Hand-over note: visit to a concrete equipment rental firm

They want a ride-on laser screed: a self-propelled machine with a seat that strikes off, compacts and smooths fresh concrete to the plane of a rotating laser. Their crews now do this by hand on rails. Hirers change weekly, many are new to it, and machines come back dented and caked. With other dealers we plan 150 a year.

**Work**
- 250 m² an hour with one operator (1,000 N on the seat), in passes 2.5 m wide
- Slabs 50 to 250 mm thick, falls up to 2 %, within 3 mm under a 3 m straightedge
- A full roll of concrete pushes back with 2,800 N, and 40 kg can cling to the working end

**Getting about**
- At most 1,100 kg
- Ready to work, it passes a gate 3.5 m wide and 2.5 m high, and turns round between walls 9 m apart
- It rides on a truck bed 2.4 m wide. The yard has hand tools and a forklift, so some stripping down is acceptable
- All wheels stay down over 60 mm humps. It climbs 15 % ramps and holds there unattended

**Site**
- No mains power; three hours between refills or charges
- 12 V electrics, like the rest of their fleet
- Up to 35 °C, wet cement everywhere, hosed down daily
- It must also take the laser receivers they already own, which clamp on 40 mm round tube

**Safety**
- An emergency stop to ISO 13850 within the operator's reach. Nothing may restart until he asks for it

**Money**
- Build cost about €13,000. Above that they stay with hand labour.

Dented or worn parts should be replaceable in their yard. Processes and suppliers are ours to choose.

# The design

**What the pour asks of the machine**

The machine backs away from the finished floor, so its wheels run through concrete that the head then levels. With full tanks, operator and clinging concrete it weighs up to 1,170 kg. It must push 2.8 kN plus about 1.1 kN of rolling drag (a tenth of its weight).

**1. Drive through the pour, or reach over it?**

A boom machine leaves no ruts. But a head of about 225 kg with 40 kg of concrete at 4 m makes 265 × 9.81 × 4 = 10.4 kN m, and the 1,100 kg limit leaves too little counterweight. I carry the head close ahead of the front axle. Plough, auger and vibrating plate follow in that order and fill the ruts.

**2. Petrol and oil, not a battery**

The three pump sections at their reliefs take about 12 kW. Three hours of that is 36 kWh, some 240 kg of cells, which breaks both mass and cost. A 16.5 kW petrol V-twin drives a triple gear pump. At 0.35 kg/kWh it burns 5.7 L/h, so 20 L lasts 3.5 h.

**3. Turning without tearing the ground**

Four fixed wheels would have to scrub sideways, which takes about 0.6 × 11.5 kN × 0.605 m = 4.2 kN m. Steered hubs would have to swivel motors and hoses. I joint the frame instead, on an upright 40 mm C45 pin in bronze bushes, with 30° each way.
- The 50/30 cylinder pulls 12.6 kN at 100 bar. Its shortest lever is 190 mm, which gives 2.4 kN m. Rolling wheels need about 0.6 kN m (the same 1.1 kN of drag, at half the track).
- The flow divider locks left to right only while the head screeds or a wheel spins. Otherwise its bypass is open, and the wheels can differ in a curve.
- Welded stops end the travel before the piston bottoms.
- The rear axle swings 7.1° each way, which is 126 mm across the 1,028 mm track. Two diagonal wheels on 60 mm humps ask for 120 mm, or 6.7°. A beam as high as the front one would meet the floor at 4.4°, or 80 mm, so the rear beam's top lies 18 mm lower.
- With 450 kg on each tyre, the lower beam sees 4.4 kN × 514 mm / 28,000 mm³ = 81 MPa at the swing pin's boss. At the notch for the motor's hoses, 62 MPa of bending and 64 MPa of twist from braking come to about 130 MPa. S235 yields at 235 MPa. Shocks and weld fatigue are still to be worked out.

**4. Wheels that pull in wet concrete**

- **Pull:** each wheel has a 400 cc orbital motor giving 380 N m. Four give 4 × 380 / 0.31 = 4.9 kN, against 3.9 kN needed.
- **Speed:** front and rear motors on a side are in series. The 11 L/min left for travel while the auger runs still gives 27 m/min. At the cut's 4 m/min the wheels turn at 2 rpm, where orbital motors can jerk: their lowest steady speed must be settled before release.
- **Bearings:** the overhung wheel runs on its own taper rollers, so the motor shaft carries only torque.
- **Keys:** 450 N m of braking on a 35 mm axle would press one key at about 245 MPa. Two, sharing unevenly, see about 163 MPa. The motor's own shaft has a single key, which sees about 270 MPa at full braking; that is to be tested.
- **Brakes:** springs set them when the travel lines lose pressure. The travel valve's closed centre can trap it, so that spool must be changed to drain both lines.

**5. Holding the plate to the laser**

Each side has a 50/32 through-rod cylinder with 300 mm of travel. Head below and 40 mm mast above share one rod, so the receiver sees what the head does. At 100 bar a cylinder lifts 11.6 kN; half the loaded head is 1.3 kN.

A full roll bends the rods. With the head lowest, 1,400 N acts 568 mm below each gland: 795 N m / 3,217 mm³ = 247 MPa. The rod's steel must be specified for that, fatigue included. The foot then tips about 1°. A tilt sensor and a 40/22 cylinder trim that out. The cylinder gives 8.8 kN × 209 mm = 1.8 kN m, and the roll asks 2.8 kN × 183 mm = 0.5 kN m.

On a cross fall the distance between the rods' feet grows, by 26 mm with the lifts 300 apart. One carrier fork is therefore slotted, with bronze blocks and 28 mm of travel outward. The pins here are fitted in reamed holes, because play would show in the floor.

**6. A stiff head, light at its far end**

- **Beam:** one 4 mm sheet, 2,850 long, folded over the auger. A welded brace closes its rear corner into a triangular tube, more than sixty times as stiff in twist as the open channel.
- **Auger:** 180 mm across on an 88.9 × 5 tube. Over 2,780 mm it sags about 0.5 mm under its own weight, and it runs 7 mm above the plate's sole.
- **Plate:** a two-chamber aluminium extrusion weighing 21 kg. The same section in steel weighs 61 kg, a metre ahead of the front axle.
- **Vibration:** 2,000 N at 4,000 rpm moves about 38 kg by 0.3 mm. Rubber buffers in two stages keep most of it out of the head.

**7. Balance and the seat**

The rear floor is 16 mm plate. It weighs 71 kg where weight is useful, and it carries pivot, axle and seat. The seat's 60 × 60 × 4 spine sees 1,000 N × 317 mm / 15,700 mm³ = 20 MPa.

**8. Hirers, yard and cost**

At 150 a year castings would not repay their patterns, so frames are laser-cut, folded and welded S235. The 2 mm DC01 side panels, rear shell and lid unscrew when dented. Two parts get tools of their own: the plate's profile, at over 400 m a year, and the auger's flights, at 4,800 a year.

For the truck, two trunnion pins and the trim cylinder's lower pin draw out after their R-clips. Two hose clamps open, and the auger's hoses and the head's cables part at couplings and plugs.

The stop button drops a latch relay that only the key's START position pulls in again.

**Bought parts**

Engine, pump, motors, cylinders, valves, cooler, bearings, rims, solid tyres, buffers, vibrator, controller, receivers, seat, battery and petrol tank.

**Hoses and cables**

Between the frames they hang under the pivot, where bending is least. Most of their floor holes have grommets. One fuse sits on the battery's post; the others and the relays sit in an IP66 box on the rear wall, on the side away from the petrol.

**Making**

- Chassis, axle beams, head, oil tank: laser, press brake, MIG, powder coat. Pivot and swing-pin holes are bored in line after welding
- Crossbeam, carrier, masts, spine: sawn tube
- Pins, axles, bosses, bearing housings: turned
- Valve manifold: milled and drilled aluminium
- Auger flights: laser-cut half rings pressed between helical dies
- Slide blocks: milled bronze

**Assembly**

1. Weld, bore and paint the frames.
2. Build each hub with its motor on a bench and lift it into the axle beam from below.
3. Fit valve bank, engine with pump, and cooler.
4. Equip the rear half with axle, tanks, electrics, shell and seat, pin it to the front, fit the steering cylinder.
5. Bolt on the crossbeam with its columns.
6. Build the head on a bench and pin it to the rods; add masts and receivers.
7. Lay hoses and looms; fit the rear lid, side panels, hood and wheels.
8. Fill, bleed, test stop and brakes, set plate, auger and plough.

For service the hood stands open on a gas spring. The tank's filter and clean-out lie under the rear lid.

**Check against the brief**

| Target | Verdict |
|---|---|
| 250 m²/h | met: 4 m/min × 2.5 m is 600 m²/h in the cut, which leaves 35 min an hour for the ways back |
| 2.5 m pass | met: plate 2.76 m; the plough spans only 2.2 m, and the auger clears the rest |
| Slabs 50–250 mm | reach met: sole 10 to 310 mm above ground; over 225 mm the wheel plates dip into the concrete, and the drag there is to be tested |
| 2 % falls | met: 300 mm over 1,700 mm |
| 3 mm flatness | not shown: 1° of head tilt moves the plate 6 mm, so the trim's error must be worked out; to be tested |
| 2,800 N roll | motor pull met; tyre grip, rod steel and stiffness to be tested |
| 1,000 N on the seat | met: 20 MPa of S235's 235 |
| 40 kg clinging | lift met; front tyre load to be tested |
| 1,100 kg | met: 980 kg dry, about 1,030 kg with oil and petrol |
| Gate 3.5 × 2.5 m | met: 3.05 m wide, 2.22 m high with lifts and receivers at the top |
| Turn in 9 m | met: 7.9 m circle |
| Truck bed 2.4 m | met: 1.87 m with the head off, which lies lengthwise |
| 60 mm humps | met: the rear axle swings 126 mm, and two diagonal wheels at once need 120 mm; the 2.5 mm then left under the floor's edge must cover welding errors |
| 15 % ramp | climbing (1.7 kN plus drag) met; holding has the torque (5.8 kN) but needs the changed spool; balance head-down to be tested |
| Three hours | 3.5 h estimated, to be tested |
| 12 V, 40 mm masts | met; whether the firm's own receivers suit the controller's inputs must be asked; screeding draws an estimated 26 A, all that the alternator gives, so the battery's charge is to be tested |
| 35 °C | 5 kW cooler at 40 K, for an estimated 4.7 kW; to be tested |
| Wet cement, hosing | to be tested |
| Emergency stop | on the desk, in reach at 0.65 m ahead of the backrest, with latch; to be tested to ISO 13850 |
| €13,000 | not costed: parts and hours must be priced before release; served by folded sheet and catalogue hydraulics |
| Yard repairs | met for covers, plough, auger and plate, which unscrew; the head's welded end wing must be bolted instead |

**Trade-offs I accept:** the frame should be steered while rolling, because with brakes set it can lack torque. The aluminium plate wears faster than steel.

**Still open:** the front tyres carry an estimated 450 kg each, their full rating. That leaves nothing for humps or ramps, so they need a higher rating.

design.py (build123d, millimetres) builds the pieces and their assembly, and ends with product, the parts list, where each made piece names the folder of its shop programs. Its other words: bodies: what moves as one, the first standing still; joins: how the copies of a body hold; joints: a tree, each at 0 in the pose drawn; stops: copies that meet at the end of a range; loops: pins that close a linkage; rolls: how it runs on the floor; cables: drawn only; order: each copy with the way it comes from, and how far; show: about six seconds of the product at work; along: threaded on before the wire is fixed; carries: the load of its use; yearly: how many are made in a year; spec: the ratings, loads, sizes and flows of such a product; drives: what moves each axis; tools: tool points with their payload; tolerances: datums, sizes and fits that matter, by piece. Part 1 of 6:

FILE: design.py
"""Ride-on concrete laser screed: an articulated four-wheel carrier with a laser-levelled head of plough, auger and vibrating plate."""

import math

from build123d import *

# The head is at -x and the seat at +x; left is -y. The front axle stands at x = 0.

PLATE = 6  # chassis plate
PLATE_BEND = 8
SKIN = 2  # covers
SKIN_BEND = 3
LUG = 12
TUBE_WALL, POST_WALL = 4, 3

# ---- Wheels and their drives; z is measured outward from the wheel plate's face
WHEELBASE = 1210
TYRE_R = 310
RIM_R = 252
DISC_R = 222
DISC_T = 8
DISC_Z = 58
WINDOWS = 6
WINDOW_RADII = (92, 196)
SPOKE_W = 46
TYRE_LUGS = 42
WHEEL_PLATE_Y = 452
WHEEL_TURNS = (25, 155, 37, 143)
HUB_D, HUB_END, HUB_SEAT, HUB_PLAY = 60, 140, 120, 0.04
AXLE_D = 35
CUP_D, CUP_W, CONE_W, BEARING_W = 72, 15, 17, 18.25  # taper roller bearing 30207
CUP_SEATS, CUP_FIT, CONE_FIT = (-38, -8), 0.03, 0.01  # about N7 and k6
O_RING_D, O_RING_CORD, O_RING_SEAT = 83, 2.5, (44.5, 2)  # round the motor's spigot, squeezed 20%
HOUSING_D, NOSE_D, NOSE_END, MOTOR_FACE = 135, 90, 22, -122
NOSE_CIRCLE, HOUSING_HOLE = 114, 30
SAE_PILOT, SAE_CIRCLE = 82.55, 106.4  # SAE A motor and pump flange
MOTOR_SHAFT_D, MOTOR_SHAFT_L = 32, 52
MOTOR_L, MOTOR_PORTS, BRAKE_PORT, MOTOR_NIPPLE = 245, (-277, -237), -319, 96  # the nipples stand clear of the beam
AXLE_HEAD_D, AXLE_START, SOCKET_DEPTH, CHIP_ROOM = 50, -112, 47, 6
KEY_W, KEY_H, KEY_L, KEY_Z, KEY_SUNK, KEYWAY = 10, 8, 45, 34.5, 5, 3.3  # DIN 6885 A
KEY_FIT, KEY_TURNS, AXLE_SLOT = 0.03, (0, 180), 44
SEAL_D, SEAL_W = 50, 8
DRIVE_FLANGE_D, DRIVE_FLANGE_T, DRIVE_PIN_R = 140, 16, 50
CONE_BACKS = (CUP_SEATS[0] - BEARING_W, CUP_SEATS[1] + BEARING_W)

# ---- Pins
PIN_D, PIN_HOLE = 20, 20.3
STEER_PIN_D, STEER_HOLE = 25, 25.3
PIN_PLAY, FITTED_PLAY, EYE_BORE = 0.06, 0.04, 20.02  # the pins that the head hangs on are fitted, in reamed holes
CLIP_WIRE, CLIP_L, CLIP_HOLE = 4, 78, 4.5  # DIN 11024
KINGPIN_D, BOSS_D, BUSH_D, BUSH_L, BUSH_FLANGE = 40, 70, 44, 30, 2
BORING_STOCK = 0.8  # left in the lugs, which are bored in line after welding
END_WASHER_T = 8
KINGPIN_HEAD, KINGPIN_FLAT, END_HOLE = (52, 8), 21, 38  # END_HOLE: the M16 hole in the end of kingpins and axles

# ---- Axle beams
BEAM_W, BEAM_TOP, BEAM_FOOT, BEAM_T = 170, 410, 272, 8
REAR_BEAM_TOP = 392  # lower, so that two diagonal wheels can stand on 60 mm humps before the beam meets the floor
BEAM_HALF = WHEEL_PLATE_Y - LUG
BEAM_NOTCH, NOTCH_TOP = (80, 240), 335  # open below, for the motor's nipples and a spanner
SADDLE_Y = 300
SWING_Z, SWING_BOSS_L = 325, 190
SWING_GAP = SWING_BOSS_L / 2 + BUSH_FLANGE + 0.5

# ---- Front chassis
FLOOR_Z = 450
DECK_Z = FLOOR_Z + PLATE
REAR_FLOOR_T = 16  # it carries pivot, steering anchor, axle and seat, and balances the head
REAR_FLOOR_Z = DECK_Z - REAR_FLOOR_T
FRONT_HALF = 362  # inside the side frames
NOSE_X, NOSE_TOP, NOSE_KNEE, NOSE_FOOT = -330, 758, 541, -205
FRONT_END, SILL_FOOT, SILL_TOP, FRAME_TOP = 535, 444, 560, 828
PANEL_SEAM, PANEL_FOOT, SKIRT_LINE = 345, 462, 548
PANEL_Y = FRONT_HALF + PLATE
PANEL_SCREWS = [(-312, 712), (-312, 600), (-200, 505), (60, 505), (325, 505), (325, 620), (325, 800)]
TAIL_SCREWS = [(372, 605), (372, 812), (515, 605), (515, 812)]
VENT_D = 9
EXHAUST, EXHAUST_HOLE = (-50, 790), 60  # 10 mm of air round the pipe, 18 under the hood's trim
ARM_Y, ARM_FLANGE_W, ARM_BOLTS = 170, 130, [(y, z) for y in (-42, 42) for z in (-20, 20)]
REST_X, REST_Y, REST_Z = 495, 220, 913

# ---- Hood
HOOD_HALF, HOOD_TOP_HALF = 373, 305
HOOD_FRONT, HOOD_BACK, HOOD_TOP_FRONT, HOOD_TOP_BACK = -334, 548, -205, 513
HOOD_CHIN, HOOD_HEM, HOOD_EAVE, HOOD_TOP = 765, 834, 888, 953
HOOD_STEP = (-185, -120)
HOOD_PIVOT, HOOD_OPEN = (-380, 741), 80
HINGE_T, TRIM_H, TRIM_T = 4, 6, 4
STAY_Y, STAY_HEAD, STAY_FOOT = 350.5, (-215, 826), (125, 770)  # the gas spring, 345 long shut and 579 open
LATCH_Z, LATCH_OUT, LATCH_L, LATCH_BAR, LATCH_PULL = 762, 27, 101, 12, 8  # the hood's catch on the bulkhead
LATCH_X, KEEPER_Z = FRONT_END + LATCH_OUT, LATCH_Z + LATCH_L - LATCH_BAR / 2
LATCH_SCREWS, KEEPER_SCREWS = [LATCH_Z - 18, LATCH_Z - 38], [(y, KEEPER_Z - 10) for y in (-20, 20)]

# ---- Steering
PIVOT_X, STEER_LOCK = 630, 30
PIVOT_BOSS_Z, PIVOT_BOSS_L = 453, 100
PIVOT_LUG_T, PIVOT_PAD_T, PIVOT_PAD_HALF, BACKER_L = 15, 20, 180, 190
PIVOT_TOP = PIVOT_BOSS_Z + PIVOT_BOSS_L + BUSH_FLANGE + 1
STEER_Y, STEER_Z, STEER_BASE_X, STEER_EYE_X = -270, 397, 230, 830
STEER_EYE_W, STEER_SPACER, CLEVIS_T, CLEVIS_BACK = 35, 25, 8, 60
CLEVIS_SEAT = 2 * STEER_Z - REAR_FLOOR_Z
GUSSET_T, GUSSET_Y, GUSSET_FOOT = 10, STEER_Y + 7, CLEVIS_SEAT + 10
STOP_FACE, STOP_ROOT = (235, 300), FRONT_END - 95  # where the rear floor's edge meets a stop

# ---- Rear chassis and its covers
REAR_X, REAR_CORNER_X, REAR_END = 727, 841, 1283
REAR_HALF, REAR_FRONT_HALF = 383, 309
SKIRT_TOP, SHELL_FOOT, SHELL_TOP = 575, 545, 1030
SHELL_SCREWS = [(1250, 710), (1250, 832), (1250, 953)]
SKIRT_SCREWS = [(-150, 560), (150, 560)]
LID_HEM, LID_END = 1000, 1205
LID_TAB, TAB_W, TAB_T = (105, 970), 40, 3
COWL_FRONT, COWL_CREST, COWL_END = 780, 895, 1075
POST, POST_X, POST_TOP = 50, 1205, 1207
POST_Y = REAR_HALF - PLATE - POST / 2
DESK_T, DESK_FRONT, DESK_TOP = 3, 1050, 1098
DESK_HALF = POST_Y - POST / 2
COWL_SCREWS, CLINCH_HOLE = [(1063, y) for y in (-250, 0, 250)], 8.7
GRIP_D, GRIP_L, GRIP_Z, GRIP_HOLE, GRIP_BORE = 24, 212, 1183, 28, 24.5
STOP_BUTTON, KEY_SWITCH, DISPLAY = (1125, 235), (1125, -235), (1170, 0)
JOYSTICKS = [(1254, -228), (1254, 228)]
TOGGLES = [(1245, y) for y in (-150, -110, 110, 150)]  # auto/manual left, auger, vibrator, auto/manual right
FILLER = (1135, 906)
SPINE, SPINE_FRONT, SEAT_X, SEAT_Z, FOOTBOARD_END, FOOTBOARD_HALF = 60, 880, 1600, 768, 1560, 280
SEAT_SCREWS = [(x, y) for x in (-60, 60) for y in (-60, 60)]
KNEE_X, KNEE_HALF, KNEE_TOP, KNEE_T = 1127, 215, 1022, 3  # 650 from the backrest
ROOF_SCREWS = [(y, 1048) for y in (-170, 0, 170)]

# ---- Power pack, tanks and electrics
PTO_X, CRANK_H, MOUNT_H = 210, 133, 30
CRANK_Z = DECK_Z + MOUNT_H + CRANK_H
ENGINE_FEET = [(x, y) for x in (-125, 165) for y in (-180, 180)]
ENGINE_FOOT_T = 14
BELL_D, BELL_L, BELL_BORE, BELL_CIRCLE, BELL_HOLE = 170, 120, 110, 146, 26
CRANK_D, PUMP_SHAFT_D = 25.4, 19.05
COUPLING_Z, COUPLING_SCREWS = 30, [(14, CRANK_D), (52, PUMP_SHAFT_D)]  # height, and the shaft that each bears on
MANIFOLD, MANIFOLD_L, MANIFOLD_AT = 80, 180, (340, 215)
STATIONS = (-50, 0, 50)  # auger, steering, travel
VALVE_SCREWS = [(-15.5, -21.5), (-16.25, 19), (16.25, 19), (15.5, -21.5)]  # ISO 4401-03 subplate
VALVE_PT, VALVE_AB, VALVE_PORT = 10.4, 8.75, 6.5
GALLERY_D, GALLERY_Y, GALLERY_Z, GALLERY_L, WORK_PORT_Z = 14, 9.5, 25, 160, 58
PORT_D, PORT_PITCH, PORT_DEPTH = 16.66, 1.337, 21  # G 3/8
VALVE_H, SANDWICH_H, VALVE_HOLE, MANIFOLD_HOLE = 50, 40, 15, 20
MANIFOLD_SCREWS = [(x, y) for x in (-75, 75) for y in (-29, 29)]
ELBOW_OUT, ELBOW_DROP = 28, 40
COOLER_Z, COOLER_SIZE, COOLER_DEPTH, HEADER_Y = 652, (300, 200), 60, 133  # it stands behind the nose, in the engine's draught
COOLER_SCREWS = [(y, z) for y in (-HEADER_Y, HEADER_Y) for z in (-80, 80)]
COOLER_IN, COOLER_OUT, LEVELLING_IN = (HEADER_Y, 60), (-HEADER_Y, -60), (HEADER_Y, 30)
DIVIDER_AT, DIVIDER_SCREWS = (335, -75), [(-30, 0), (30, 0)]
TANK_FRONT, TANK_L, TANK_Y, TANK_W, TANK_H, TANK_T = 815, 297, 42, 275, 485, 3  # 38 litres
TANK_Z = DECK_Z + LUG
TANK_PADS, TANK_SCREWS = (35, 260), (45, 230)  # these and the next from the tank's front left corner
SUCTION, DRAIN, FILTER, BREATHER, SIGHT_GLASS = (145, 75), (100, 200), (188, 215), (188, 60), (85, 430)
CLEAN_OUT, CLEAN_OUT_D, CLEAN_OUT_BORE, CLEAN_OUT_CIRCLE = (85, 138), 150, 100, 128
RING_T, GASKET_T, GASKET_SQUEEZED, COVER_T = 12, 2, 1.7, 4
TANK_BOSS_D, TANK_BOSS_H, TANK_THREAD = 50, 16, 33  # ISO 9974 M33 x 2
FUEL_AT, FUEL_SIZE, FUEL_BEVEL = (1014, -296.5), (324, 155, 450), 75
FUEL_SCREWS = [(x, y) for x in (-94, 56) for y in (-55, 55)]
FUEL_TAP, FUEL_TAP_OUT = (6, FUEL_SIZE[1] / 2, 34), 44
BATTERY_AT, BATTERY_SIZE = (803, -85), (129, 238, 203)
STRAP_X, STRAP_W, STRAP_T, STRAP_BEND, STRAP_FOOT = 785, 40, 3, 4, 25
BATTERY_Z, BATTERY_PLAY, PAD_FREE, PAD_SQUEEZED = DECK_Z + STRAP_T, 0.7, 10, 7  # the battery's sizes are its largest
WALL_X = REAR_END - DESK_T
CONTROLLER_AT, CONTROLLER_SCREWS = (-90, 900), [(y, z) for y in (-95, 95) for z in (-50, 50)]
BOX_AT, BOX_SIZE, BOX_DEPTH, BOX_WALL, BOX_LID, BOX_FOOT = (300, 880), (160, 200), 56, 3, 12, 8  # on the rear wall, away from the petrol
BOX_SCREWS, LID_SCREWS = ([(x * a, y * b) for a in (-1, 1) for b in (-1, 1)] for x, y in ((50, 110), (72, 92)))
BOX_GLANDS = [(22 * k - 55, 42 if k % 2 else 23) for k in range(6)]  # vibrator, plus, minus, controller, engine, desk
WALL_HOLE = (280, 630)
BOARD_AT, BOARD_SIZE, BOARD_T, BOARD_SEAT = (0, 30), (140, 100), 2, 14
BOARD_HOLES = [(x, y) for x in (-65, 65) for y in (-45, 45)]
BOARD_TERMINALS = {"vibrator": -50, "battery": -26, "controller": 0, "engine": 20, "desk": 45}  # along the board's lower edge
GROMMETS = (50, 70)
FRONT_HOSE_HOLES = [(420, 0, GROMMETS[1]), (444, -160, GROMMETS[0]), (270, -160, GROMMETS[0]), (484, 120, GROMMETS[1]), (170, 250, GROMMETS[0]), (497, -112, GROMMETS[0])]
REAR_HOSE_HOLES = [(775, 170, GROMMETS[1]), (935, -72, GROMMETS[1]), (FUEL_AT[0] + FUEL_TAP[0], FUEL_AT[1] + FUEL_TAP[1] + FUEL_TAP_OUT, GROMMETS[1]),
                   *((TANK_FRONT + x, TANK_Y + y, 60) for x, y in (SUCTION, DRAIN))]

# ---- Crossbeam, columns, masts
MAST_X, MAST_Y = -680, 850
CROSS_W, CROSS_H, CROSS_Z, CROSS_WALL = 100, 80, 700, 6
CROSS_TOP, CROSS_FRONT, CROSS_BACK = CROSS_Z + CROSS_H / 2, MAST_X - CROSS_W / 2, MAST_X + CROSS_W / 2
BLOCK_W, BLOCK_Z, END_PLATE_T, PAD_T = 76, 710, 25, 15
CROSS_HALF = MAST_Y - BLOCK_W / 2 - END_PLATE_T
COLUMN_SCREWS = [(x, z) for x in (-42, 42) for z in (-20, 20)]
COLUMN_D, COLUMN_FOOT, COLUMN_TOP, COLUMN_BORE, ROD_D = 70, 675, 1270, 50, 32
COLUMN_PORTS = (845, 877)
LIFT = (-75, 225)
COUPLER_D, COUPLER_Z, COUPLER_L, COUPLER_STEP = 56, 1385, 65, 33
COUPLER_FLATS, COUPLER_BAND, COUPLER_BOLT, COUPLER_SCREW = 50, (8, 28), 18, 49
MAST_D, MAST_TOP = 40, 1882
RECEIVER_Z, RECEIVER_X, RECEIVER_SPINE = 1600, -78, (-95, 120)
LIFT_VALVE_Y, PITCH_VALVE_Y, JUNCTION_Y = 510, -290, 290
UNIT_SCREWS = (-48, 48)
HOSE_CLAMPS, CLAMP_Z, CLAMP_PITCH, HOSE_D = (-505, -765), 704, 32, 19
BEAM_BOLTS = [(y, z) for y in (-720, -660, 660, 720) for z in (-20, 20)]

# ---- Carrier beam and pitch trim
GIMBAL_Z = 365
CARRIER, CARRIER_X, CARRIER_Z, CARRIER_HALF = 60, -770, 395, 720
EYE_W, FORK_T, FORK_GAP, FORK_END = 56, 12, 57, 922  # the trunnion pins draw inward, clear of the rods' eyes
FORK_HALF = FORK_GAP / 2 + FORK_T + 5
SLIDE_BLOCK, SLIDE_CORNER, FORK_SLOT = 30, 5, (-17, 43)  # 28 of travel; the full 300 between the lifts takes 26.3
SHIM_T, SIDE_PLAY = 2, 0.4
CHEEK_Y = FORK_END + LUG + 2 * SHIM_T + SIDE_PLAY  # shim rings take up what welding leaves: none to three inside, the rest outside
PITCH_Y, PITCH_TOP, PITCH_FOOT, PITCH_RANGE = 95, (-955, 440), (-832, 175), 7
PITCH_GAP, PITCH_CHEEK_T, PITCH_BOLTS = 25, 8, [(-880, 424), (-880, 456)]

# ---- Head
HEAD_HALF, HEAD_FRONT, HEAD_BACK, HEAD_TOP, HEAD_T = 1425, -788, -528, 312, 4
HEAD_FOOT, HEAD_BACK_FOOT, HEAD_BEND = 112, 215, 6
RIBS, RIB_T, RIB_PROUD = (-1225, -430, 430, 1225), 10, 15
CHEEK_RIB_Y, END_T, END_FOOT = 696, 8, 245
BRACE_W, BRACE_HALF, ARCH_R, ARCH_FOOT, ARCHES = 120, 1340, 110, 135, (-824, -696, 696, 824)
AUGER_X, AUGER_Z = (HEAD_FRONT + HEAD_BACK) / 2, 182
AUGER_D, AUGER_TUBE, AUGER_WALL, AUGER_HALF = 180, 88.9, 5, 1340
FLIGHT_T, FLIGHT_PITCH, FLIGHT_SWEEP, FLIGHTS = 5, 160, 180, 32
JOURNAL_D, JOURNAL_END, AUGER_SHAFT_D, AUGER_SOCKET = 40, 1420, 25, 42
PILLOW_Y, PILLOW_H, PILLOW_BOLTS, PILLOW_FOOT, PILLOW_HOLE = 1390, 49.2, 137, 18, 15.5  # UCP208
PILLOW_RING, PILLOW_SHORT, PILLOW_GRUBS = 49.2, 19, [(8, 30), (8, 150)]
TORQUE_T, TORQUE_PIN_Z = 12, 282
AUGER_PORT_X, AUGER_PORT_Y, AUGER_PORT_Z = 22, 55, 46
PLOUGH_HALF, PLOUGH_FOOT, PLOUGH_TOP, PLOUGH_WING = 1050, 105, 335, 50
PLOUGH_BOLTS, PLOUGH_BOLT_Z = (-950, -570, -190, 190, 570, 950), 262
SENSOR_AT = (-600, -120)

# ---- Vibrating plate
SOLE_Z, SOLE_HALF, SOLE_FRONT, SOLE_BACK, SOLE_DECK = 85, 1375, -1128, -888, 140
RAIL_X, RAIL_HALF, RAIL_T, RAIL_TOP, RAIL_BOLT_Z = -1010, 78, 5, 168, 154
RAIL_SHIM = 1.5  # beside each rail, thicker or thinner to suit the profile
HANGER_Y, HANGER_T, WEB_Y, HANGER_SLOT = 760, 8, 18, 20
BUFFER_H, SHORT_BUFFER_H = 40, 30
WALL_BUFFERS = [(y, z) for y in (-42, 42) for z in (150, 265)]
FOOT_BUFFERS = (RAIL_X - 45, RAIL_X + 45)
BRIDGE_TOP, BRIDGE_BOLTS = 183, (-25, 25)
HANGER_X, HANGER_Z = HEAD_FRONT - BUFFER_H - HANGER_T, BRIDGE_TOP + SHORT_BUFFER_H
BASE_T, BASE_Z, BASE_HOLE, BASE_BOLTS = 20, 144, 25, (-42, 0, 42)
VIBRATOR_H, VIBRATOR_FEET = 70, [(x, y) for x in (-52, 52) for y in (-70, 70)]
VIBRATOR_Z = BASE_Z + BASE_T + VIBRATOR_H
FLAP_Y, FLAP_W, FLAP_T, FLAP_STRIP_T, FLAP_BOLTS, FLAP_BOLT_Z = 1315, 115, 1.5, 2, (-38, 38), 158

SIDES = (-1, 1)
LOW = (Align.CENTER, Align.CENTER, Align.MIN)
HIGH = (Align.CENTER, Align.CENTER, Align.MAX)
UP, DOWN, FORE, AFT, LEFT, RIGHT = (0, 0, 1), (0, 0, -1), (-1, 0, 0), (1, 0, 0), (0, -1, 0), (0, 1, 0)


# ======== Ways of drawing ========

def facing(point, z, x=None):
    """A plane at point whose z points along z."""
    return Plane(point, x_dir=x or ((0, 1, 0) if z[0] else (1, 0, 0)), z_dir=z)


def at(point, z=UP, x=None):
    return facing(point, z, x).location


def lengthwise(y, thickness=0, x=0, z=0):
    """The place of a plate drawn in (x, z), with its middle at y."""
    return at((x, y + thickness / 2, z), LEFT)


def crosswise(x, y=0, z=0):
    """The place of a plate drawn in (y, z), from x aft."""
    return at((x, y, z), AFT)


def circle_of(diameter, count, first=45):
    return [(diameter / 2 * math.cos(a), diameter / 2 * math.sin(a)) for a in (math.radians(first + 360 * k / count) for k in range(count))]


def radial(degrees):
    return math.cos(math.radians(degrees)), math.sin(math.radians(degrees)), 0


def shifted(points, by):
    return [(x + by[0], y + by[1]) for x, y in points]


def mirrored(points):
    """An outline from its half at x > 0."""
    return points + [(-x, y) for x, y in reversed(points)]


def outline(points, radius=0):
    with BuildSketch() as sketch:
        area = sum(a[0] * b[1] - b[0] * a[1] for a, b in zip(points, points[1:] + points[:1]))
        Polygon(*(points if area > 0 else points[::-1]), align=None)
        if radius:
            fillet(sketch.vertices(), radius)
    return sketch.sketch


def holes(points, diameter):
    """Discs at points, to take out of a sketch."""
    discs = [Face(Wire.make_circle(diameter / 2, Plane((x, y, 0)))) for x, y in points]
    return Sketch(discs)


def vent(x0, x1, y0, y1, across, rows):
    """A field of staggered holes."""
    step = (x1 - x0) / (across - 0.5)
    return [(x0 + step * (i + row % 2 / 2), y0 + (y1 - y0) * row / (rows - 1)) for row in range(rows) for i in range(across)]


def bend_arcs(points, thickness, radius):
    """For each corner of a sheet's skin: start, middle and end of its bend, on that skin and on the other, which lies to its left."""
    arcs = []
    for a, b, c in zip(points, points[1:], points[2:]):
        into, out = (Vector(b) - Vector(a)).normalized(), (Vector(c) - Vector(b)).normalized()
        turn = math.atan2(into.cross(out).Z, into.dot(out))
        near, far = (radius + thickness, radius) if turn > 0 else (radius, radius + thickness)
        start = Vector(b) - into * near * math.tan(abs(turn) / 2)
        spoke = Vector(into.Y, -into.X) * math.copysign(1, turn)
        spokes = [spoke.rotate(Axis.Z, math.degrees(turn) * k / 2) for k in range(3)]
        arcs.append([[start - spoke * near + s * r for s in spokes] for r in (near, far)])
    return arcs


def bent(points, thickness, radius):
    """The section of a folded sheet: points run along one skin, and the metal lies to their left."""
    arcs = bend_arcs(points, thickness, radius)
    ends = []
    for end, way in ((points[0], Vector(points[1]) - Vector(points[0])), (points[-1], Vector(points[-1]) - Vector(points[-2]))):
        ends.append((Vector(end), Vector(end) + Vector(-way.Y, way.X).normalized() * thickness))
    edges = [Edge.make_line(*end) for end in ends]
    for skin in (0, 1):
        stops = [ends[0][skin], *(p for arc in arcs for p in (arc[skin][0], arc[skin][2])), ends[1][skin]]
        edges += [Edge.make_line(p, q) for p, q in zip(stops[::2], stops[1::2])]
        edges += [Edge.make_three_point_arc(*arc[skin]) for arc in arcs]
    face = Face(Wire(edges))
    return Sketch([face if face.normal_at().Z > 0 else -face])


def mitred(points, spans, thickness, radius):
    """A folded sheet whose flats are trapezoids: spans gives, for each flat, its reach in z at its start and at its end."""
    arcs = bend_arcs(points, thickness, radius)
    stops = [Vector(points[0]), *(p for arc in arcs for p in (arc[0][0], arc[0][2])), Vector(points[-1])]
    reaches = []
    with BuildPart() as sheet:
        for k, (first, last) in enumerate(spans):
            origin, run = Vector(points[k]), Vector(points[k + 1]) - Vector(points[k])
            along = [(p - origin).length for p in stops[2 * k:2 * k + 2]]
            reach = [[a + (b - a) * s / run.length for a, b in zip(first, last)] for s in along]
            reaches.append(reach)
            with BuildSketch(Plane(origin, x_dir=run, z_dir=(-run.Y, run.X, 0))):
                add(outline([(along[0], -reach[0][0]), (along[1], -reach[1][0]), (along[1], -reach[1][1]), (along[0], -reach[0][1])]))
            extrude(amount=thickness)
        for (near, far), before, after in zip(arcs, reaches, reaches[1:]):
            low, high = max(before[1][0], after[0][0]), min(before[1][1], after[0][1])
            with BuildSketch(Plane.XY.offset(low)):
                with BuildLine():
                    ThreePointArc(*near)
                    Line(near[2], far[2])
                    ThreePointArc(*far[::-1])
                    Line(far[0], near[0])
                make_face()
            extrude(amount=high - low, dir=UP)
    return sheet.part


def turned(profile):
    """A round piece from its half section of (radius, z)."""
    with BuildPart() as piece:
        with BuildSketch(Plane.XZ):
            add(outline(profile))
        revolve(axis=Axis.Z)
    return piece.part


def sleeve(outside, bore, length, edge=0.5):
    r, b = outside / 2, bore / 2
    return turned([(b + edge, 0), (r - edge, 0), (r, edge), (r, length - edge), (r - edge, length), (b + edge, length), (b, length - edge), (b, edge)])


def box_tube(width, height, wall, length):
    with BuildPart() as tube:
        with BuildSketch():
            RectangleRounded(width, height, 2 * wall)
            RectangleRounded(width - 2 * wall, height - 2 * wall, wall, mode=Mode.SUBTRACT)
        extrude(amount=length)
    return tube.part


def round_tube(diameter, wall, length):
    with BuildPart() as tube:
        with BuildSketch():
            Circle(diameter / 2)
            Circle(diameter / 2 - wall, mode=Mode.SUBTRACT)
        extrude(amount=length)
    return tube.part


def block(x0, x1, y0, y1, z0, z1, radius=0):
    """A box between its faces, with round upright edges."""
    solid = Solid.make_box(x1 - x0, y1 - y0, z1 - z0, Plane((x0, y0, z0)))
    return solid.fillet(radius, solid.edges().filter_by(Axis.Z)) if radius else solid


def rod(diameter, start, way, length):
    return Solid.make_cylinder(diameter / 2, length, Plane(start, z_dir=way))


def hexagon(flats, start, way, length):
    return Solid.extrude(Face(Wire.make_polygon([facing(start, way).from_local_coords(p) for p in circle_of(flats / math.cos(math.pi / 6), 6, 0)])), Vector(way) * length)


def rear_plan(out=0, end=REAR_END):
    """The rear housing seen from above, from its left rear corner round the front."""
    left = [(end, -REAR_HALF - out), (REAR_CORNER_X - 0.3 * out, -REAR_HALF - out), (REAR_X - out, -REAR_FRONT_HALF - 0.55 * out)]
    return left + [(x, -y) for x, y in reversed(left)]


# ======== Wheels and axles ========

def make_wheel_disc():
    with BuildSketch() as window:
        Circle(WINDOW_RADII[1])
        Circle(WINDOW_RADII[0], mode=Mode.SUBTRACT)
        apex, half = SPOKE_W / 2 / math.sin(math.pi / WINDOWS), math.tan(math.pi / WINDOWS)
        add(outline([(apex, 0), (apex + DISC_R, -DISC_R * half), (apex + DISC_R, DISC_R * half)]), mode=Mode.INTERSECT)
        fillet(window.vertices().group_by(Axis.X)[-1], 20)
        fillet(window.vertices().group_by(Axis.X)[0], 6)
    with BuildPart() as disc:
        with BuildSketch():
            Circle(DISC_R - 0.05)
            with PolarLocations(0, WINDOWS):
                add(window.sketch, mode=Mode.SUBTRACT)
            add(holes([(0, 0)], HUB_D + 0.2), mode=Mode.SUBTRACT)
            add(holes([(0, DRIVE_PIN_R)], PIN_HOLE), mode=Mode.SUBTRACT)
        extrude(amount=DISC_T)
    return disc.part


def make_wheel_hub():
    r, bore, length, seat = HUB_D / 2, AXLE_D / 2, HUB_END - DISC_Z, HUB_SEAT - DISC_Z
    return turned([(bore + 1, 0), (r - 1, 0), (r, 1), (r, length - 1), (r - 1, length), (26, length), (26, seat), (bore, seat), (bore, 1)])


def make_drive_flange():
    neck, length = SEAL_D / 2, DISC_Z - CONE_BACKS[1]
    r, bore, back = DRIVE_FLANGE_D / 2, AXLE_D / 2, length - DRIVE_FLANGE_T
    with BuildPart() as flange:
        add(turned([(bore + 1, 0), (neck - 1, 0), (neck, 2), (neck, back), (r - 1, back), (r, back + 1), (r, length - 1), (r - 1, length), (bore + 1, length), (bore, length - 1), (bore, 1)]))
        Box(AXLE_D + 2 * KEYWAY, KEY_W, length, align=LOW, mode=Mode.SUBTRACT)  # two keyways
        add(rod(PIN_D, (0, DRIVE_PIN_R, 0), UP, length), mode=Mode.SUBTRACT)
    return flange.part


def make_axle():
    head, r, socket, end = AXLE_HEAD_D / 2, AXLE_D / 2, MOTOR_SHAFT_D / 2, HUB_SEAT - 2
    seat, slip = r + CONE_FIT / 2, r - HUB_PLAY / 2  # flange and hub slide on, and the end bolt clamps them
    with BuildPart() as axle:
        add(turned([(0, AXLE_START + SOCKET_DEPTH), (socket, AXLE_START + SOCKET_DEPTH), (socket, AXLE_START + 1), (socket + 1, AXLE_START), (head - 1, AXLE_START), (head, AXLE_START + 1),
                    (head, CONE_BACKS[0]), (seat, CONE_BACKS[0]), (seat, CONE_BACKS[1] - 1), (slip, CONE_BACKS[1]), (slip, end - 1), (slip - 1, end), (0, end)]))
        add(block(0, socket + KEYWAY, -KEY_W / 2, KEY_W / 2, AXLE_START, AXLE_START + SOCKET_DEPTH - CHIP_ROOM), mode=Mode.SUBTRACT)
        with BuildSketch(*(facing((s * (r - KEY_SUNK), 0, KEY_Z), (s, 0, 0), UP) for s in SIDES)):
            SlotOverall(KEY_L, KEY_W - KEY_FIT)
        extrude(amount=KEY_H, mode=Mode.SUBTRACT)
        add(rod(16, (0, 0, end), DOWN, END_HOLE), mode=Mode.SUBTRACT)
    return axle.part


def make_bearing_housing():
    r, nose, cup, pilot = HOUSING_D / 2, NOSE_D / 2, (CUP_D - CUP_FIT) / 2, SAE_PILOT / 2 + 0.025
    groove, floor = O_RING_SEAT[0], MOTOR_FACE + O_RING_SEAT[1]
    with BuildPart() as housing:
        add(turned([(groove, MOTOR_FACE), (r - 1, MOTOR_FACE), (r, MOTOR_FACE + 1), (r, -LUG - 1), (r - 1, -LUG), (nose, -LUG), (nose, NOSE_END - 1), (nose - 1, NOSE_END),
                    (cup + 1, NOSE_END), (cup, NOSE_END - 1), (cup, CUP_SEATS[1]), (cup - 5, CUP_SEATS[1]), (cup - 5, CUP_SEATS[0]), (cup, CUP_SEATS[0]),
                    (cup, MOTOR_FACE + 9), (cup + 1, MOTOR_FACE + 8), (pilot, MOTOR_FACE + 8), (pilot, floor + 0.5), (pilot + 0.5, floor), (groove, floor)]))
        add([rod(10, (x, y, -LUG), DOWN, HOUSING_HOLE) for x, y in circle_of(NOSE_CIRCLE, 4)], mode=Mode.SUBTRACT)
        add([rod(12, (x, y, MOTOR_FACE), UP, HOUSING_HOLE) for x, y in circle_of(SAE_CIRCLE, 4)], mode=Mode.SUBTRACT)
    return housing.part


def make_cone_spacer():  # faced to suit its pair of bearings, for 0.05 of end play
    return sleeve(44, AXLE_D + 0.3, CONE_BACKS[1] - CONE_BACKS[0] - 2 * CONE_W)


def axle_beam(top):
    half = BEAM_W / 2
    with BuildPart() as beam:
        with BuildSketch():
            add(bent([(half, BEAM_FOOT), (half, top), (-half, top), (-half, BEAM_FOOT)], BEAM_T, 10))
        extrude(amount=BEAM_HALF, both=True)
        with BuildSketch(Plane.ZY):
            add(holes([(0, SWING_Z)], BOSS_D + 0.2))
        extrude(amount=half, both=True, mode=Mode.SUBTRACT)
        with BuildSketch(Plane.ZY.offset(-half)):
            with Locations([(s * sum(BEAM_NOTCH) / 2, BEAM_FOOT) for s in SIDES]):
                RectangleRounded(BEAM_NOTCH[1] - BEAM_NOTCH[0], 2 * (NOTCH_TOP - BEAM_FOOT), 15)
        extrude(amount=BEAM_T, mode=Mode.SUBTRACT)
    return beam.part


def make_axle_beam():
    return axle_beam(BEAM_TOP)


def make_rear_axle_beam():
    return axle_beam(REAR_BEAM_TOP)


def make_wheel_plate():
    half = BEAM_W / 2
    with BuildPart() as plate:
        with BuildSketch():
            Circle(half)
            add(outline([(-half, BEAM_FOOT - TYRE_R), (half, BEAM_FOOT - TYRE_R), (half, BEAM_TOP - TYRE_R), (-half, BEAM_TOP - TYRE_R)], 5))
            add(holes([(0, 0)], NOSE_D + 0.5), mode=Mode.SUBTRACT)
            Rectangle(AXLE_SLOT, half, align=(Align.CENTER, Align.MAX), mode=Mode.SUBTRACT)  # hub and motor go in from below as one
            add(holes(circle_of(NOSE_CIRCLE, 4), 11), mode=Mode.SUBTRACT)
        extrude(amount=LUG)
    return plate.part


def make_axle_saddle():
    return box_tube(60, FLOOR_Z - BEAM_TOP, TUBE_WALL, 240)


def make_swing_hanger():
    top = REAR_FLOOR_Z - SWING_Z
    with BuildPart() as hanger:
        with BuildSketch():
            add(outline(mirrored([(30, -34), (110, top - 15), (110, top)])))
            fillet([v for v in vertices() if v.Y < 0], 20)
            add(holes([(0, 0)], KINGPIN_D), mode=Mode.SUBTRACT)
        extrude(amount=LUG)
    return hanger.part


def boss(length):
    with BuildPart() as tube:
        add(sleeve(BOSS_D, BUSH_D, length, 1))
        add(rod(6, (0, 0, length / 2), LEFT, BOSS_D), mode=Mode.SUBTRACT)  # grease nipple
    return tube.part


def make_swing_boss():
    return boss(SWING_BOSS_L)


def make_pivot_boss():
    return boss(PIVOT_BOSS_L)


def kingpin(grip):
    """The head bears on z = 0, and its flat lies against a keeper; a washer and a bolt close the other end."""
    r, end, head, top = (KINGPIN_D - PIN_PLAY) / 2, -grip - 0.3, KINGPIN_HEAD[0] / 2, KINGPIN_HEAD[1]
    with BuildPart() as pin:
        add(turned([(0, end), (r - 1, end), (r, end + 2), (r, 0), (head, 0), (head, top - 1), (head - 1, top), (0, top)]))
        add([rod(16, (0, 0, end), UP, END_HOLE), block(-head, head, KINGPIN_FLAT, head, 0, top)], mode=Mode.SUBTRACT)
    return pin.part


def make_pin_keeper():
    with BuildPart() as keeper:
        with BuildSketch():
            Rectangle(40, 16, align=(Align.CENTER, Align.MIN))
        extrude(amount=KINGPIN_HEAD[1])
    return keeper.part


SWING_GRIP = 2 * (SWING_GAP + LUG)
PIVOT_GRIP = PIVOT_TOP - FLOOR_Z + 2 * PIVOT_LUG_T


def make_end_washer():
    with BuildPart() as plate:
        with BuildSketch():
            Circle(25)
            Circle(8.5, mode=Mode.SUBTRACT)
        extrude(amount=END_WASHER_T)
    return plate.part


def make_swing_pin():
    return kingpin(SWING_GRIP)


def make_pivot_pin():
    return kingpin(PIVOT_GRIP)


def clip_drop(grip):
    """From under a pin's head to its R-clip."""
    return grip + CLIP_WIRE / 2 + 0.4


def clevis_pin(grip, head_d=30, head_h=5, shank=PIN_D, play=PIN_PLAY):
    """A thicker shank steps down to the size that the R-clip fits."""
    r, body, head, end = (PIN_D - play) / 2, (shank - play) / 2, head_d / 2, -clip_drop(grip) - 9
    step = [(r, -grip), (body - 1, -grip), (body, 1 - grip)] if shank > PIN_D else []
    with BuildPart() as pin:
        add(turned([(0, end), (r - 1.5, end), (r, end + 2.5), *step, (body, 0), (head, 0), (head, head_h - 1), (head - 1, head_h), (0, head_h)]))
        add(rod(CLIP_HOLE, (-PIN_D, 0, -clip_drop(grip)), AFT, 2 * PIN_D), mode=Mode.SUBTRACT)
    return pin.part


DRIVE_GRIP = DISC_T + DRIVE_FLANGE_T
STEER_GRIP = DECK_Z - CLEVIS_SEAT + CLEVIS_T
FOOT_GRIP = FORK_GAP + 2 * FORK_T
PITCH_GRIP = PITCH_GAP + 2 * PITCH_CHEEK_T
TRUNNION_GRIP = 2 * LUG + 3 * SHIM_T + SIDE_PLAY
TORQUE_GRIP = END_T + TORQUE_T


def make_drive_pin():  # carries the torque from the flange to the wheel
    return clevis_pin(DRIVE_GRIP, 26, 55)


def make_steering_pin():
    return clevis_pin(STEER_GRIP, 36, shank=STEER_PIN_D)


def make_foot_pin():
    return clevis_pin(FOOT_GRIP, play=FITTED_PLAY)


def make_pitch_pin():
    return clevis_pin(PITCH_GRIP, play=FITTED_PLAY)


def make_trunnion_pin():
    return clevis_pin(TRUNNION_GRIP, play=FITTED_PLAY)


def make_torque_pin():
    return clevis_pin(TORQUE_GRIP)


# ======== Front chassis ========

def make_front_pan():
    with BuildPart() as pan:
        with BuildSketch(Plane.XZ):
            add(bent([(NOSE_X, NOSE_TOP), (NOSE_X, NOSE_KNEE), (NOSE_FOOT, FLOOR_Z), (FRONT_END - PLATE, FLOOR_Z)], PLATE, PLATE_BEND))
        extrude(amount=FRONT_HALF, both=True)
        with BuildSketch(Plane.XY.offset(FLOOR_Z)):
            add(holes(ENGINE_FEET, 11))
            add(holes(shifted(MANIFOLD_SCREWS, MANIFOLD_AT), 9))
            add(holes(shifted(DIVIDER_SCREWS, DIVIDER_AT), 6))
            add(holes([(STEER_BASE_X, STEER_Y)], STEER_HOLE))
            for x, y, d in FRONT_HOSE_HOLES:
                add(holes([(x, y)], d))
            with Locations([(MANIFOLD_AT[0], MANIFOLD_AT[1] + s * (MANIFOLD / 2 + ELBOW_OUT)) for s in SIDES]):
                SlotOverall(150, 40)
        extrude(amount=PLATE, mode=Mode.SUBTRACT)
        with BuildSketch(facing(((NOSE_X + NOSE_FOOT) / 2, 0, (NOSE_KNEE + FLOOR_Z) / 2), (NOSE_KNEE - FLOOR_Z, 0, NOSE_FOOT - NOSE_X))):
            with GridLocations(42, 0, 7, 1):
                SlotOverall(100, 26, rotation=90)  # the engine's fan draws here
        extrude(amount=PLATE, mode=Mode.SUBTRACT)
        with BuildSketch(facing((NOSE_X, 0, COOLER_Z), AFT)):  # and through the oil cooler
            with GridLocations(36, 0, 6, 1):
                SlotOverall(165, 26, rotation=90)
            add(holes(COOLER_SCREWS, 6.6))
            add(holes([LEVELLING_IN], 38))
        extrude(amount=PLATE, mode=Mode.SUBTRACT)
    return pan.part


def hood_swung(x, z):
    """Where a point of the hood lies when the hood stands open."""
    arm = Vector(x - HOOD_PIVOT[0], z - HOOD_PIVOT[1]).rotate(Axis.Z, HOOD_OPEN)
    return HOOD_PIVOT[0] + arm.X, HOOD_PIVOT[1] + arm.Y


def make_side_frame():
    x, z = HOOD_PIVOT
    finger = [hood_swung(HOOD_FRONT - SKIN, HOOD_CHIN + rise) for rise in (26, 42)]  # the open hood leans on it, past centre
    with BuildPart() as frame:
        with BuildSketch():
            add(outline([(NOSE_X, z - 24), (NOSE_X, NOSE_KNEE), (NOSE_FOOT + 8, SILL_FOOT), (FRONT_END, SILL_FOOT), (FRONT_END, FRAME_TOP), (495, FRAME_TOP), (495, SILL_TOP),
                         (390, SILL_TOP), (390, FRAME_TOP), (305, FRAME_TOP), (305, SILL_TOP), (-230, SILL_TOP), (-270, 600), (-270, NOSE_TOP), (x, NOSE_TOP), *finger, (x - 18, z - 16)]))
            add(holes(PANEL_SCREWS + TAIL_SCREWS, 6), mode=Mode.SUBTRACT)
            add(holes([HOOD_PIVOT], 8), mode=Mode.SUBTRACT)
        extrude(amount=PLATE)
    return frame.part


def make_front_bulkhead():
    with BuildPart() as wall:
        with BuildSketch(Plane.XZ):
            add(bent([(FRONT_END, FLOOR_Z), (FRONT_END, REST_Z), (REST_X - 30, REST_Z)], PLATE, PLATE_BEND))
        extrude(amount=FRONT_HALF, both=True)
        with Locations([(FRONT_END, s * FRONT_HALF, REST_Z) for s in SIDES]):
            Box(200, 2 * (FRONT_HALF - HOOD_TOP_HALF + 20), 2 * (REST_Z - FRAME_TOP), mode=Mode.SUBTRACT)
        with BuildSketch(Plane.YZ.offset(FRONT_END)):
            with Locations((0, 735)), GridLocations(50, 0, 12, 1):
                SlotOverall(170, 26, rotation=90)  # cooling air leaves here
        extrude(amount=-PLATE, mode=Mode.SUBTRACT)
        add([rod(9, (REST_X, s * REST_Y, REST_Z), DOWN, PLATE) for s in SIDES] + [rod(6, (FRONT_END, 0, z), FORE, PLATE) for z in LATCH_SCREWS], mode=Mode.SUBTRACT)
    return wall.part


ARM_FRONT = CROSS_BACK + PAD_T + LUG


def make_head_arm():
    slope = (NOSE_KNEE - FLOOR_Z) / (NOSE_FOOT - NOSE_X)
    with BuildPart() as arm:
        with BuildSketch():
            add(outline([(ARM_FRONT, CROSS_TOP), (ARM_FRONT, CROSS_TOP - CROSS_H - 10), (-520, 586), (-420, 478), (NOSE_X + 85, 478), (NOSE_X + 85, NOSE_KNEE - 85 * slope), (NOSE_X, NOSE_KNEE), (NOSE_X, CROSS_TOP)]))
        extrude(amount=LUG)
    return arm.part


def make_nose_rib():  # carries the arm's moment into the floor
    slope = (NOSE_KNEE - FLOOR_Z) / (NOSE_FOOT - NOSE_X)
    x, rise = NOSE_X + PLATE, PLATE * math.hypot(1, slope)
    on_slope = lambda run: (NOSE_X + run, NOSE_KNEE + rise - run * slope)
    with BuildPart() as rib:
        with BuildSketch():
            add(outline([(x, CROSS_TOP), (x, NOSE_KNEE + 20), on_slope(20), on_slope(115), (NOSE_FOOT + 12, DECK_Z), (NOSE_FOOT + 45, DECK_Z), (NOSE_FOOT + 45, 475), (NOSE_FOOT, 520), (x + 30, CROSS_TOP)]))
        extrude(amount=LUG)
    return rib.part


def bolt_pad(thickness, hole):
    with BuildPart() as pad:
        with BuildSketch():
            RectangleRounded(ARM_FLANGE_W, CROSS_H, 8)
            add(holes(ARM_BOLTS, hole), mode=Mode.SUBTRACT)
        extrude(amount=thickness)
    return pad.part


def make_arm_flange():
    return bolt_pad(LUG, 13.5)


def make_beam_pad():
    return bolt_pad(PAD_T, 12)


def pivot_lug(root):
    """root: the corners of its left half, from the chassis toward the pin."""
    half = root + [(42, -30)]
    with BuildPart() as lug:
        with BuildSketch():
            add(outline(half + [(x, -y) for x, y in reversed(half)]))
            fillet(vertices().group_by(Axis.X)[-1], 20)
            add(holes([(0, 0)], KINGPIN_D), mode=Mode.SUBTRACT)
        extrude(amount=PIVOT_LUG_T)
    return lug.part


def make_upper_pivot_lug():  # a beam across the bulkhead
    wall = FRONT_END - PIVOT_X
    return pivot_lug([(wall, -290), (wall + 10, -290)])


def make_lug_backer():  # takes the upper lug's pull on to the side frame
    with BuildPart() as bar:
        with BuildSketch():
            Rectangle(34, BACKER_L, align=(Align.MAX, Align.CENTER))
        extrude(amount=PIVOT_LUG_T)
    return bar.part


def make_lower_pivot_lug():  # laps under the floor
    return pivot_lug([(-165, -70), (-80, -70)])


def make_steering_clevis():
    with BuildPart() as clevis:
        with BuildSketch(Plane.XZ):
            add(bent([(-32, -CLEVIS_T), (CLEVIS_BACK, -CLEVIS_T), (CLEVIS_BACK, REAR_FLOOR_Z - CLEVIS_SEAT)], CLEVIS_T, 10))
        extrude(amount=40, both=True)
        Cylinder(STEER_HOLE / 2, 4 * CLEVIS_T, mode=Mode.SUBTRACT)
    return clevis.part


def make_steering_pad():
    with BuildPart() as pad:
        with BuildSketch():
            add(outline([(-CLEVIS_BACK, -45), (35, -45), (35, 45), (-CLEVIS_BACK, 45)], 5))
            Circle(STEER_HOLE / 2, mode=Mode.SUBTRACT)
        extrude(amount=FLOOR_Z - REAR_FLOOR_Z)
    return pad.part


def gusset(corners):
    with BuildPart() as plate:
        with BuildSketch():
            add(outline(corners))
        extrude(amount=GUSSET_T)
    return plate.part


def make_front_gusset():  # props the clevis against the axle beam
    back = STEER_BASE_X - CLEVIS_BACK
    return gusset([(BEAM_W / 2, GUSSET_FOOT), (back, GUSSET_FOOT), (back, FLOOR_Z), (BEAM_W / 2, FLOOR_Z)])


def make_rear_gusset():
    back = STEER_EYE_X + CLEVIS_BACK
    return gusset([(back, GUSSET_FOOT), (back + 15, GUSSET_FOOT), (back + 160, REAR_FLOOR_Z - 8), (back + 160, REAR_FLOOR_Z), (back, REAR_FLOOR_Z)])


def make_steering_stop():  # the rear floor's edge meets it at full lock, before the covers meet or the piston bottoms
    face = [Vector(REAR_X - PIVOT_X, y).rotate(Axis.Z, STEER_LOCK) + (PIVOT_X, 0) for y in STOP_FACE]
    return gusset([(STOP_ROOT, face[0].Y), *((p.X, p.Y) for p in face), (STOP_ROOT, face[1].Y)])


def make_eye_spacer():
    return sleeve(48, STEER_HOLE, STEER_SPACER, 1)


# ======== Hood ========

def make_side_panel():
    with BuildPart() as panel:
        with BuildSketch():
            add(outline([(NOSE_X, NOSE_TOP + 12), (NOSE_X, NOSE_KNEE), (NOSE_FOOT - 16, PANEL_FOOT), (PANEL_SEAM - 0.5, PANEL_FOOT), (PANEL_SEAM - 0.5, HOOD_HEM + 10),
                         (HOOD_STEP[0] + 30, HOOD_HEM + 10), (HOOD_STEP[0] - 40, NOSE_TOP + 12)], 3))
            add(holes(vent(42, 297, 587, 727, 10, 15), VENT_D), mode=Mode.SUBTRACT)
            add(holes(PANEL_SCREWS, 7), mode=Mode.SUBTRACT)
            add(holes([EXHAUST], EXHAUST_HOLE), mode=Mode.SUBTRACT)
        extrude(amount=SKIN)
    return panel.part


def make_tail_panel():
    with BuildPart() as panel:
        with BuildSketch():
            add(outline([(PANEL_SEAM + 0.5, SKIRT_LINE), (FRONT_END, SKIRT_LINE), (FRONT_END, HOOD_HEM + 10), (PANEL_SEAM + 0.5, HOOD_HEM + 10)], 3))
            add(holes(vent(400, 484, 620, 794, 4, 18), VENT_D), mode=Mode.SUBTRACT)
            add(holes(TAIL_SCREWS, 7), mode=Mode.SUBTRACT)
        extrude(amount=SKIN)
    return panel.part


def under_hem(drop=0):
    """What lies under the hood's stepped lower edge."""
    with BuildSketch() as below:
        add(outline([(HOOD_FRONT - 10, HOOD_CHIN - drop), (HOOD_STEP[0], HOOD_CHIN - drop), (HOOD_STEP[1], HOOD_HEM - drop), (HOOD_BACK + 10, HOOD_HEM - drop), (HOOD_BACK + 10, 700), (HOOD_FRONT - 10, 700)]))
        fillet([v for v in below.vertices() if HOOD_FRONT < v.X < HOOD_BACK], 45)
    return below.sketch


def make_hood_top():
    """Drawn in (y, z), with x along its bends."""
    half = [(HOOD_TOP_HALF, HOOD_TOP), (HOOD_HALF, HOOD_EAVE), (HOOD_HALF, HOOD_CHIN)]
    eave, top = (HOOD_FRONT, HOOD_BACK), (HOOD_TOP_FRONT, HOOD_TOP_BACK)
    with BuildPart() as hood:
        add(mitred([(-y, z) for y, z in reversed(half)] + half, [(eave, eave), (eave, top), (top, top), (top, eave), (eave, eave)], SKIN, SKIN_BEND))
        with BuildSketch(Plane.ZY):
            add(under_hem())
        extrude(amount=HOOD_HALF + 10, both=True, mode=Mode.SUBTRACT)
    return hood.part


HOOD_WIDTHS = [(-half, half) for half in (HOOD_HALF + SKIN, HOOD_HALF, HOOD_TOP_HALF)]


def make_hood_nose():
    over, eave, top = HOOD_WIDTHS
    return mitred([(HOOD_FRONT, HOOD_CHIN), (HOOD_FRONT, HOOD_EAVE), (HOOD_TOP_FRONT, HOOD_TOP)], [(over, over), (eave, top)], SKIN, SKIN_BEND)


def make_hood_tail():
    over, eave, top = HOOD_WIDTHS
    with BuildPart() as tail:
        add(mitred([(HOOD_TOP_BACK, HOOD_TOP), (HOOD_BACK, HOOD_EAVE), (HOOD_BACK, HOOD_HEM)], [(top, eave), (over, over)], SKIN, SKIN_BEND))
        add([rod(4.5, (HOOD_BACK, z, y), AFT, SKIN) for y, z in KEEPER_SCREWS], mode=Mode.SUBTRACT)
    return tail.part


def make_hood_hinge():
    with BuildPart() as hinge:
        with BuildSketch():
            add(outline([(-20, -20), (125, -20), (160, 30), (160, 45), (50, 45), (50, 20), (-20, 20)]))
            fillet(vertices().group_by(Axis.X)[0], 19)
            fillet([v for v in vertices() if v.X == 125], 50)
            add(holes([(0, 0)], 10.3), mode=Mode.SUBTRACT)
        extrude(amount=HINGE_T)
    return hinge.part


def make_stay_pad():
    with BuildPart() as pad:
        with BuildSketch():
            RectangleRounded(40, 36, 6)
            Circle(3, mode=Mode.SUBTRACT)
        extrude(amount=LUG)
    return pad.part


def make_stay_arm():
    with BuildPart() as arm:
        with BuildSketch():
            add(outline([(-14, -14), (240, -30), (240, 20), (-14, 14)], 8))
            Circle(3, mode=Mode.SUBTRACT)
        extrude(amount=PLATE)
    return arm.part


# ======== Rear chassis ========

def make_rear_floor():
    plan, lip = rear_plan(), REAR_X - PIVOT_PAD_T - 8
    tongue = [(REAR_X, -PIVOT_PAD_HALF - 20), (lip, -PIVOT_PAD_HALF - 8), (lip, PIVOT_PAD_HALF + 8), (REAR_X, PIVOT_PAD_HALF + 20)]  # under the pivot pad
    with BuildPart() as floor:
        with BuildSketch():
            add(outline(plan[:3] + tongue + plan[3:] + [(REAR_END, FOOTBOARD_HALF), (FOOTBOARD_END, FOOTBOARD_HALF), (FOOTBOARD_END, -FOOTBOARD_HALF), (REAR_END, -FOOTBOARD_HALF)]))
            fillet(vertices().group_by(Axis.X)[-1], 50)  # the footboard
            add(holes([(STEER_EYE_X, STEER_Y)], STEER_HOLE), mode=Mode.SUBTRACT)
            add(holes(TANK_FEET + shifted(FUEL_SCREWS, FUEL_AT), 9), mode=Mode.SUBTRACT)
            add(holes(STRAP_FEET, 8), mode=Mode.SUBTRACT)
            for x, y, d in REAR_HOSE_HOLES:
                add(holes([(x, y)], d), mode=Mode.SUBTRACT)
        extrude(amount=REAR_FLOOR_T)
    return floor.part


def make_rear_skirt():
    with BuildPart() as skirt:
        with BuildSketch():
            add(bent(rear_plan()[::-1], PLATE, PLATE_BEND))
        extrude(amount=SKIRT_TOP - DECK_Z)
        add([rod(6, (REAR_X, y, z - DECK_Z), AFT, PLATE) for y, z in SKIRT_SCREWS], mode=Mode.SUBTRACT)
    return skirt.part


def make_pivot_pad():  # stands on the floor, and spreads the lugs' moment over the skirt
    with BuildPart() as pad:
        with BuildSketch():
            Rectangle(2 * PIVOT_PAD_HALF, SHELL_FOOT - 2 - DECK_Z, align=(Align.CENTER, Align.MIN))
        extrude(amount=PIVOT_PAD_T)
    return pad.part


def make_boss_lug():
    reach = REAR_X - PIVOT_PAD_T - PIVOT_X
    with BuildPart() as lug:
        with BuildSketch():
            add(outline([(0, -46), (reach - 15, -120), (reach, -120), (reach, 120), (reach - 15, 120), (0, 46)]))
            Circle(46)
            Circle(BOSS_D / 2 + 0.1, mode=Mode.SUBTRACT)
        extrude(amount=PIVOT_LUG_T)
    return lug.part


def make_desk_post():
    with BuildPart() as post:
        add(box_tube(POST, POST, POST_WALL, POST_TOP - DECK_Z))
        add([rod(d, (0, 0, GRIP_Z - DECK_Z), way, POST) for d, way in ((11, LEFT), (GRIP_BORE, RIGHT))], mode=Mode.SUBTRACT)  # the grip passes one wall and is screwed to the other
    return post.part

def make_post_wing():
    front = POST_X - POST / 2 + 6
    with BuildPart() as wing:
        with BuildSketch():
            add(outline([(front, SKIRT_TOP), (REAR_END, SKIRT_TOP), (REAR_END, 1120), (POST_X + POST / 2, POST_TOP + DESK_T), (front, POST_TOP + DESK_T)]))
            add(holes(SHELL_SCREWS, 6), mode=Mode.SUBTRACT)
            add(holes([(POST_X, GRIP_Z)], 11), mode=Mode.SUBTRACT)
        extrude(amount=PLATE)
    return wing.part


def make_wing_plate():
    with BuildPart() as plate:
        with BuildSketch():
            add(outline([(1207, 1140), (1188, 1100), (1232, 1066)], 3))
        extrude(amount=SKIN)
    return plate.part


def make_post_cap():
    with BuildPart() as cap:
        with BuildSketch():
            RectangleRounded(POST, POST, 4)
        extrude(amount=DESK_T)
    return cap.part


def make_rear_wall():
    half, room, lintel = REAR_HALF - PLATE, 1.2, KNEE_TOP + KNEE_T + 4
    with BuildPart() as wall:
        with BuildSketch():
            add(outline(mirrored([(KNEE_HALF, lintel), (KNEE_HALF, DECK_Z), (half - room, DECK_Z), (half - room, SKIRT_TOP + 5), (half, SKIRT_TOP + 15), (half, DESK_TOP)])))
            add(holes(shifted(BOX_SCREWS, BOX_AT) + ROOF_SCREWS, 6), mode=Mode.SUBTRACT)
            add(holes([WALL_HOLE], GROMMETS[1]), mode=Mode.SUBTRACT)
        extrude(amount=PLATE)
    return wall.part


def make_knee_well():
    spine = SPINE / 2 + 1.2
    with BuildPart() as well:
        with BuildSketch(Plane.XY.offset(DECK_Z)):
            add(bent([(WALL_X, -KNEE_HALF), (KNEE_X, -KNEE_HALF), (KNEE_X, KNEE_HALF), (WALL_X, KNEE_HALF)], KNEE_T, 4))
        extrude(amount=KNEE_TOP - DECK_Z)
        with BuildSketch(Plane.YZ.offset(KNEE_X)):
            with Locations((0, DECK_Z + SPINE / 2)):
                Rectangle(2 * spine, 2 * spine)
            add(holes(shifted(CONTROLLER_SCREWS, CONTROLLER_AT), 6))
        extrude(amount=-KNEE_T, mode=Mode.SUBTRACT)
    return well.part


def make_knee_roof():  # comes off for the desk's wiring
    back = WALL_X + PLATE + KNEE_T
    with BuildPart() as roof:
        with BuildSketch(Plane.XZ):
            add(bent([(KNEE_X - KNEE_T, KNEE_TOP), (back, KNEE_TOP), (back, ROOF_SCREWS[0][1] + 12)], KNEE_T, 3))
        extrude(amount=KNEE_HALF - 1, both=True)
        add([rod(7, (back, y, z), FORE, KNEE_T) for y, z in ROOF_SCREWS], mode=Mode.SUBTRACT)
    return roof.part


def make_desk():
    with BuildPart() as desk:
        with BuildSketch(Plane.YZ.offset(DESK_FRONT)):
            add(bent([(DESK_HALF, SHELL_TOP), (DESK_HALF, DESK_TOP), (-DESK_HALF, DESK_TOP), (-DESK_HALF, SHELL_TOP)], DESK_T, 4))
        extrude(amount=WALL_X - DESK_FRONT)
        with BuildSketch(Plane.XY.offset(DESK_TOP)):
            add(holes([STOP_BUTTON, KEY_SWITCH] + JOYSTICKS, 22.3))
            add(holes(TOGGLES, 12.3))
            add(holes([DISPLAY], 52.3))
            add(holes(COWL_SCREWS, CLINCH_HOLE))
        extrude(amount=-DESK_T, mode=Mode.SUBTRACT)
    return desk.part


def make_grip():
    r = GRIP_D / 2
    with BuildPart() as grip:
        add(turned([(0, 0), (r - 1, 0), (r, 1), (r, GRIP_L - 3), (r - 3, GRIP_L), (0, GRIP_L)]))
        add(rod(10, (0, 0, 0), UP, GRIP_HOLE), mode=Mode.SUBTRACT)
    return grip.part


def make_spine():
    return box_tube(SPINE, SPINE, TUBE_WALL, SEAT_X + SPINE / 2 + 10 - SPINE_FRONT)


def make_seat_post():
    return box_tube(POST, POST, POST_WALL, SEAT_Z - PLATE - DECK_Z - SPINE)


def make_seat_plate():
    with BuildPart() as plate:
        with BuildSketch():
            RectangleRounded(160, 160, 15)
            add(holes(SEAT_SCREWS, 9), mode=Mode.SUBTRACT)
        extrude(amount=PLATE)
    return plate.part


def make_rear_shell():
    with BuildPart() as shell:
        with BuildSketch(Plane.XY.offset(SHELL_FOOT)):
            add(bent(rear_plan(), SKIN, SKIN_BEND))
        extrude(amount=SHELL_TOP - SHELL_FOOT)
        with BuildSketch(Plane.XZ):
            add(holes(vent(938, 1178, 598, 803, 10, 22), VENT_D))
            add(holes(SHELL_SCREWS, 7))
            add(outline([(LID_END, LID_HEM), (REAR_END + 1, LID_HEM), (REAR_END + 1, SHELL_TOP + 1), (LID_END, SHELL_TOP + 1)]))
        extrude(amount=REAR_HALF + SKIN, both=True, mode=Mode.SUBTRACT)
        with BuildSketch(Plane.YZ.offset(REAR_X)):
            for s in SIDES:
                add(holes(vent(s * 100, s * 253, 598, 794, 6, 21), VENT_D))
            add(holes(SKIRT_SCREWS, 7))
            add(holes([LID_TAB], CLINCH_HOLE))
        extrude(amount=-SKIN, mode=Mode.SUBTRACT)
        with BuildSketch(Plane.XZ.offset(REAR_HALF)):
            with Locations(FILLER):
                SlotOverall(96, 68, rotation=90)
        extrude(amount=SKIN, mode=Mode.SUBTRACT)
        add(rod(50, (TANK_FRONT + SIGHT_GLASS[0], REAR_HALF, TANK_Z + SIGHT_GLASS[1]), RIGHT, SKIN), mode=Mode.SUBTRACT)  # for the sight glass
    return shell.part


LID_OUT = SKIN + 1
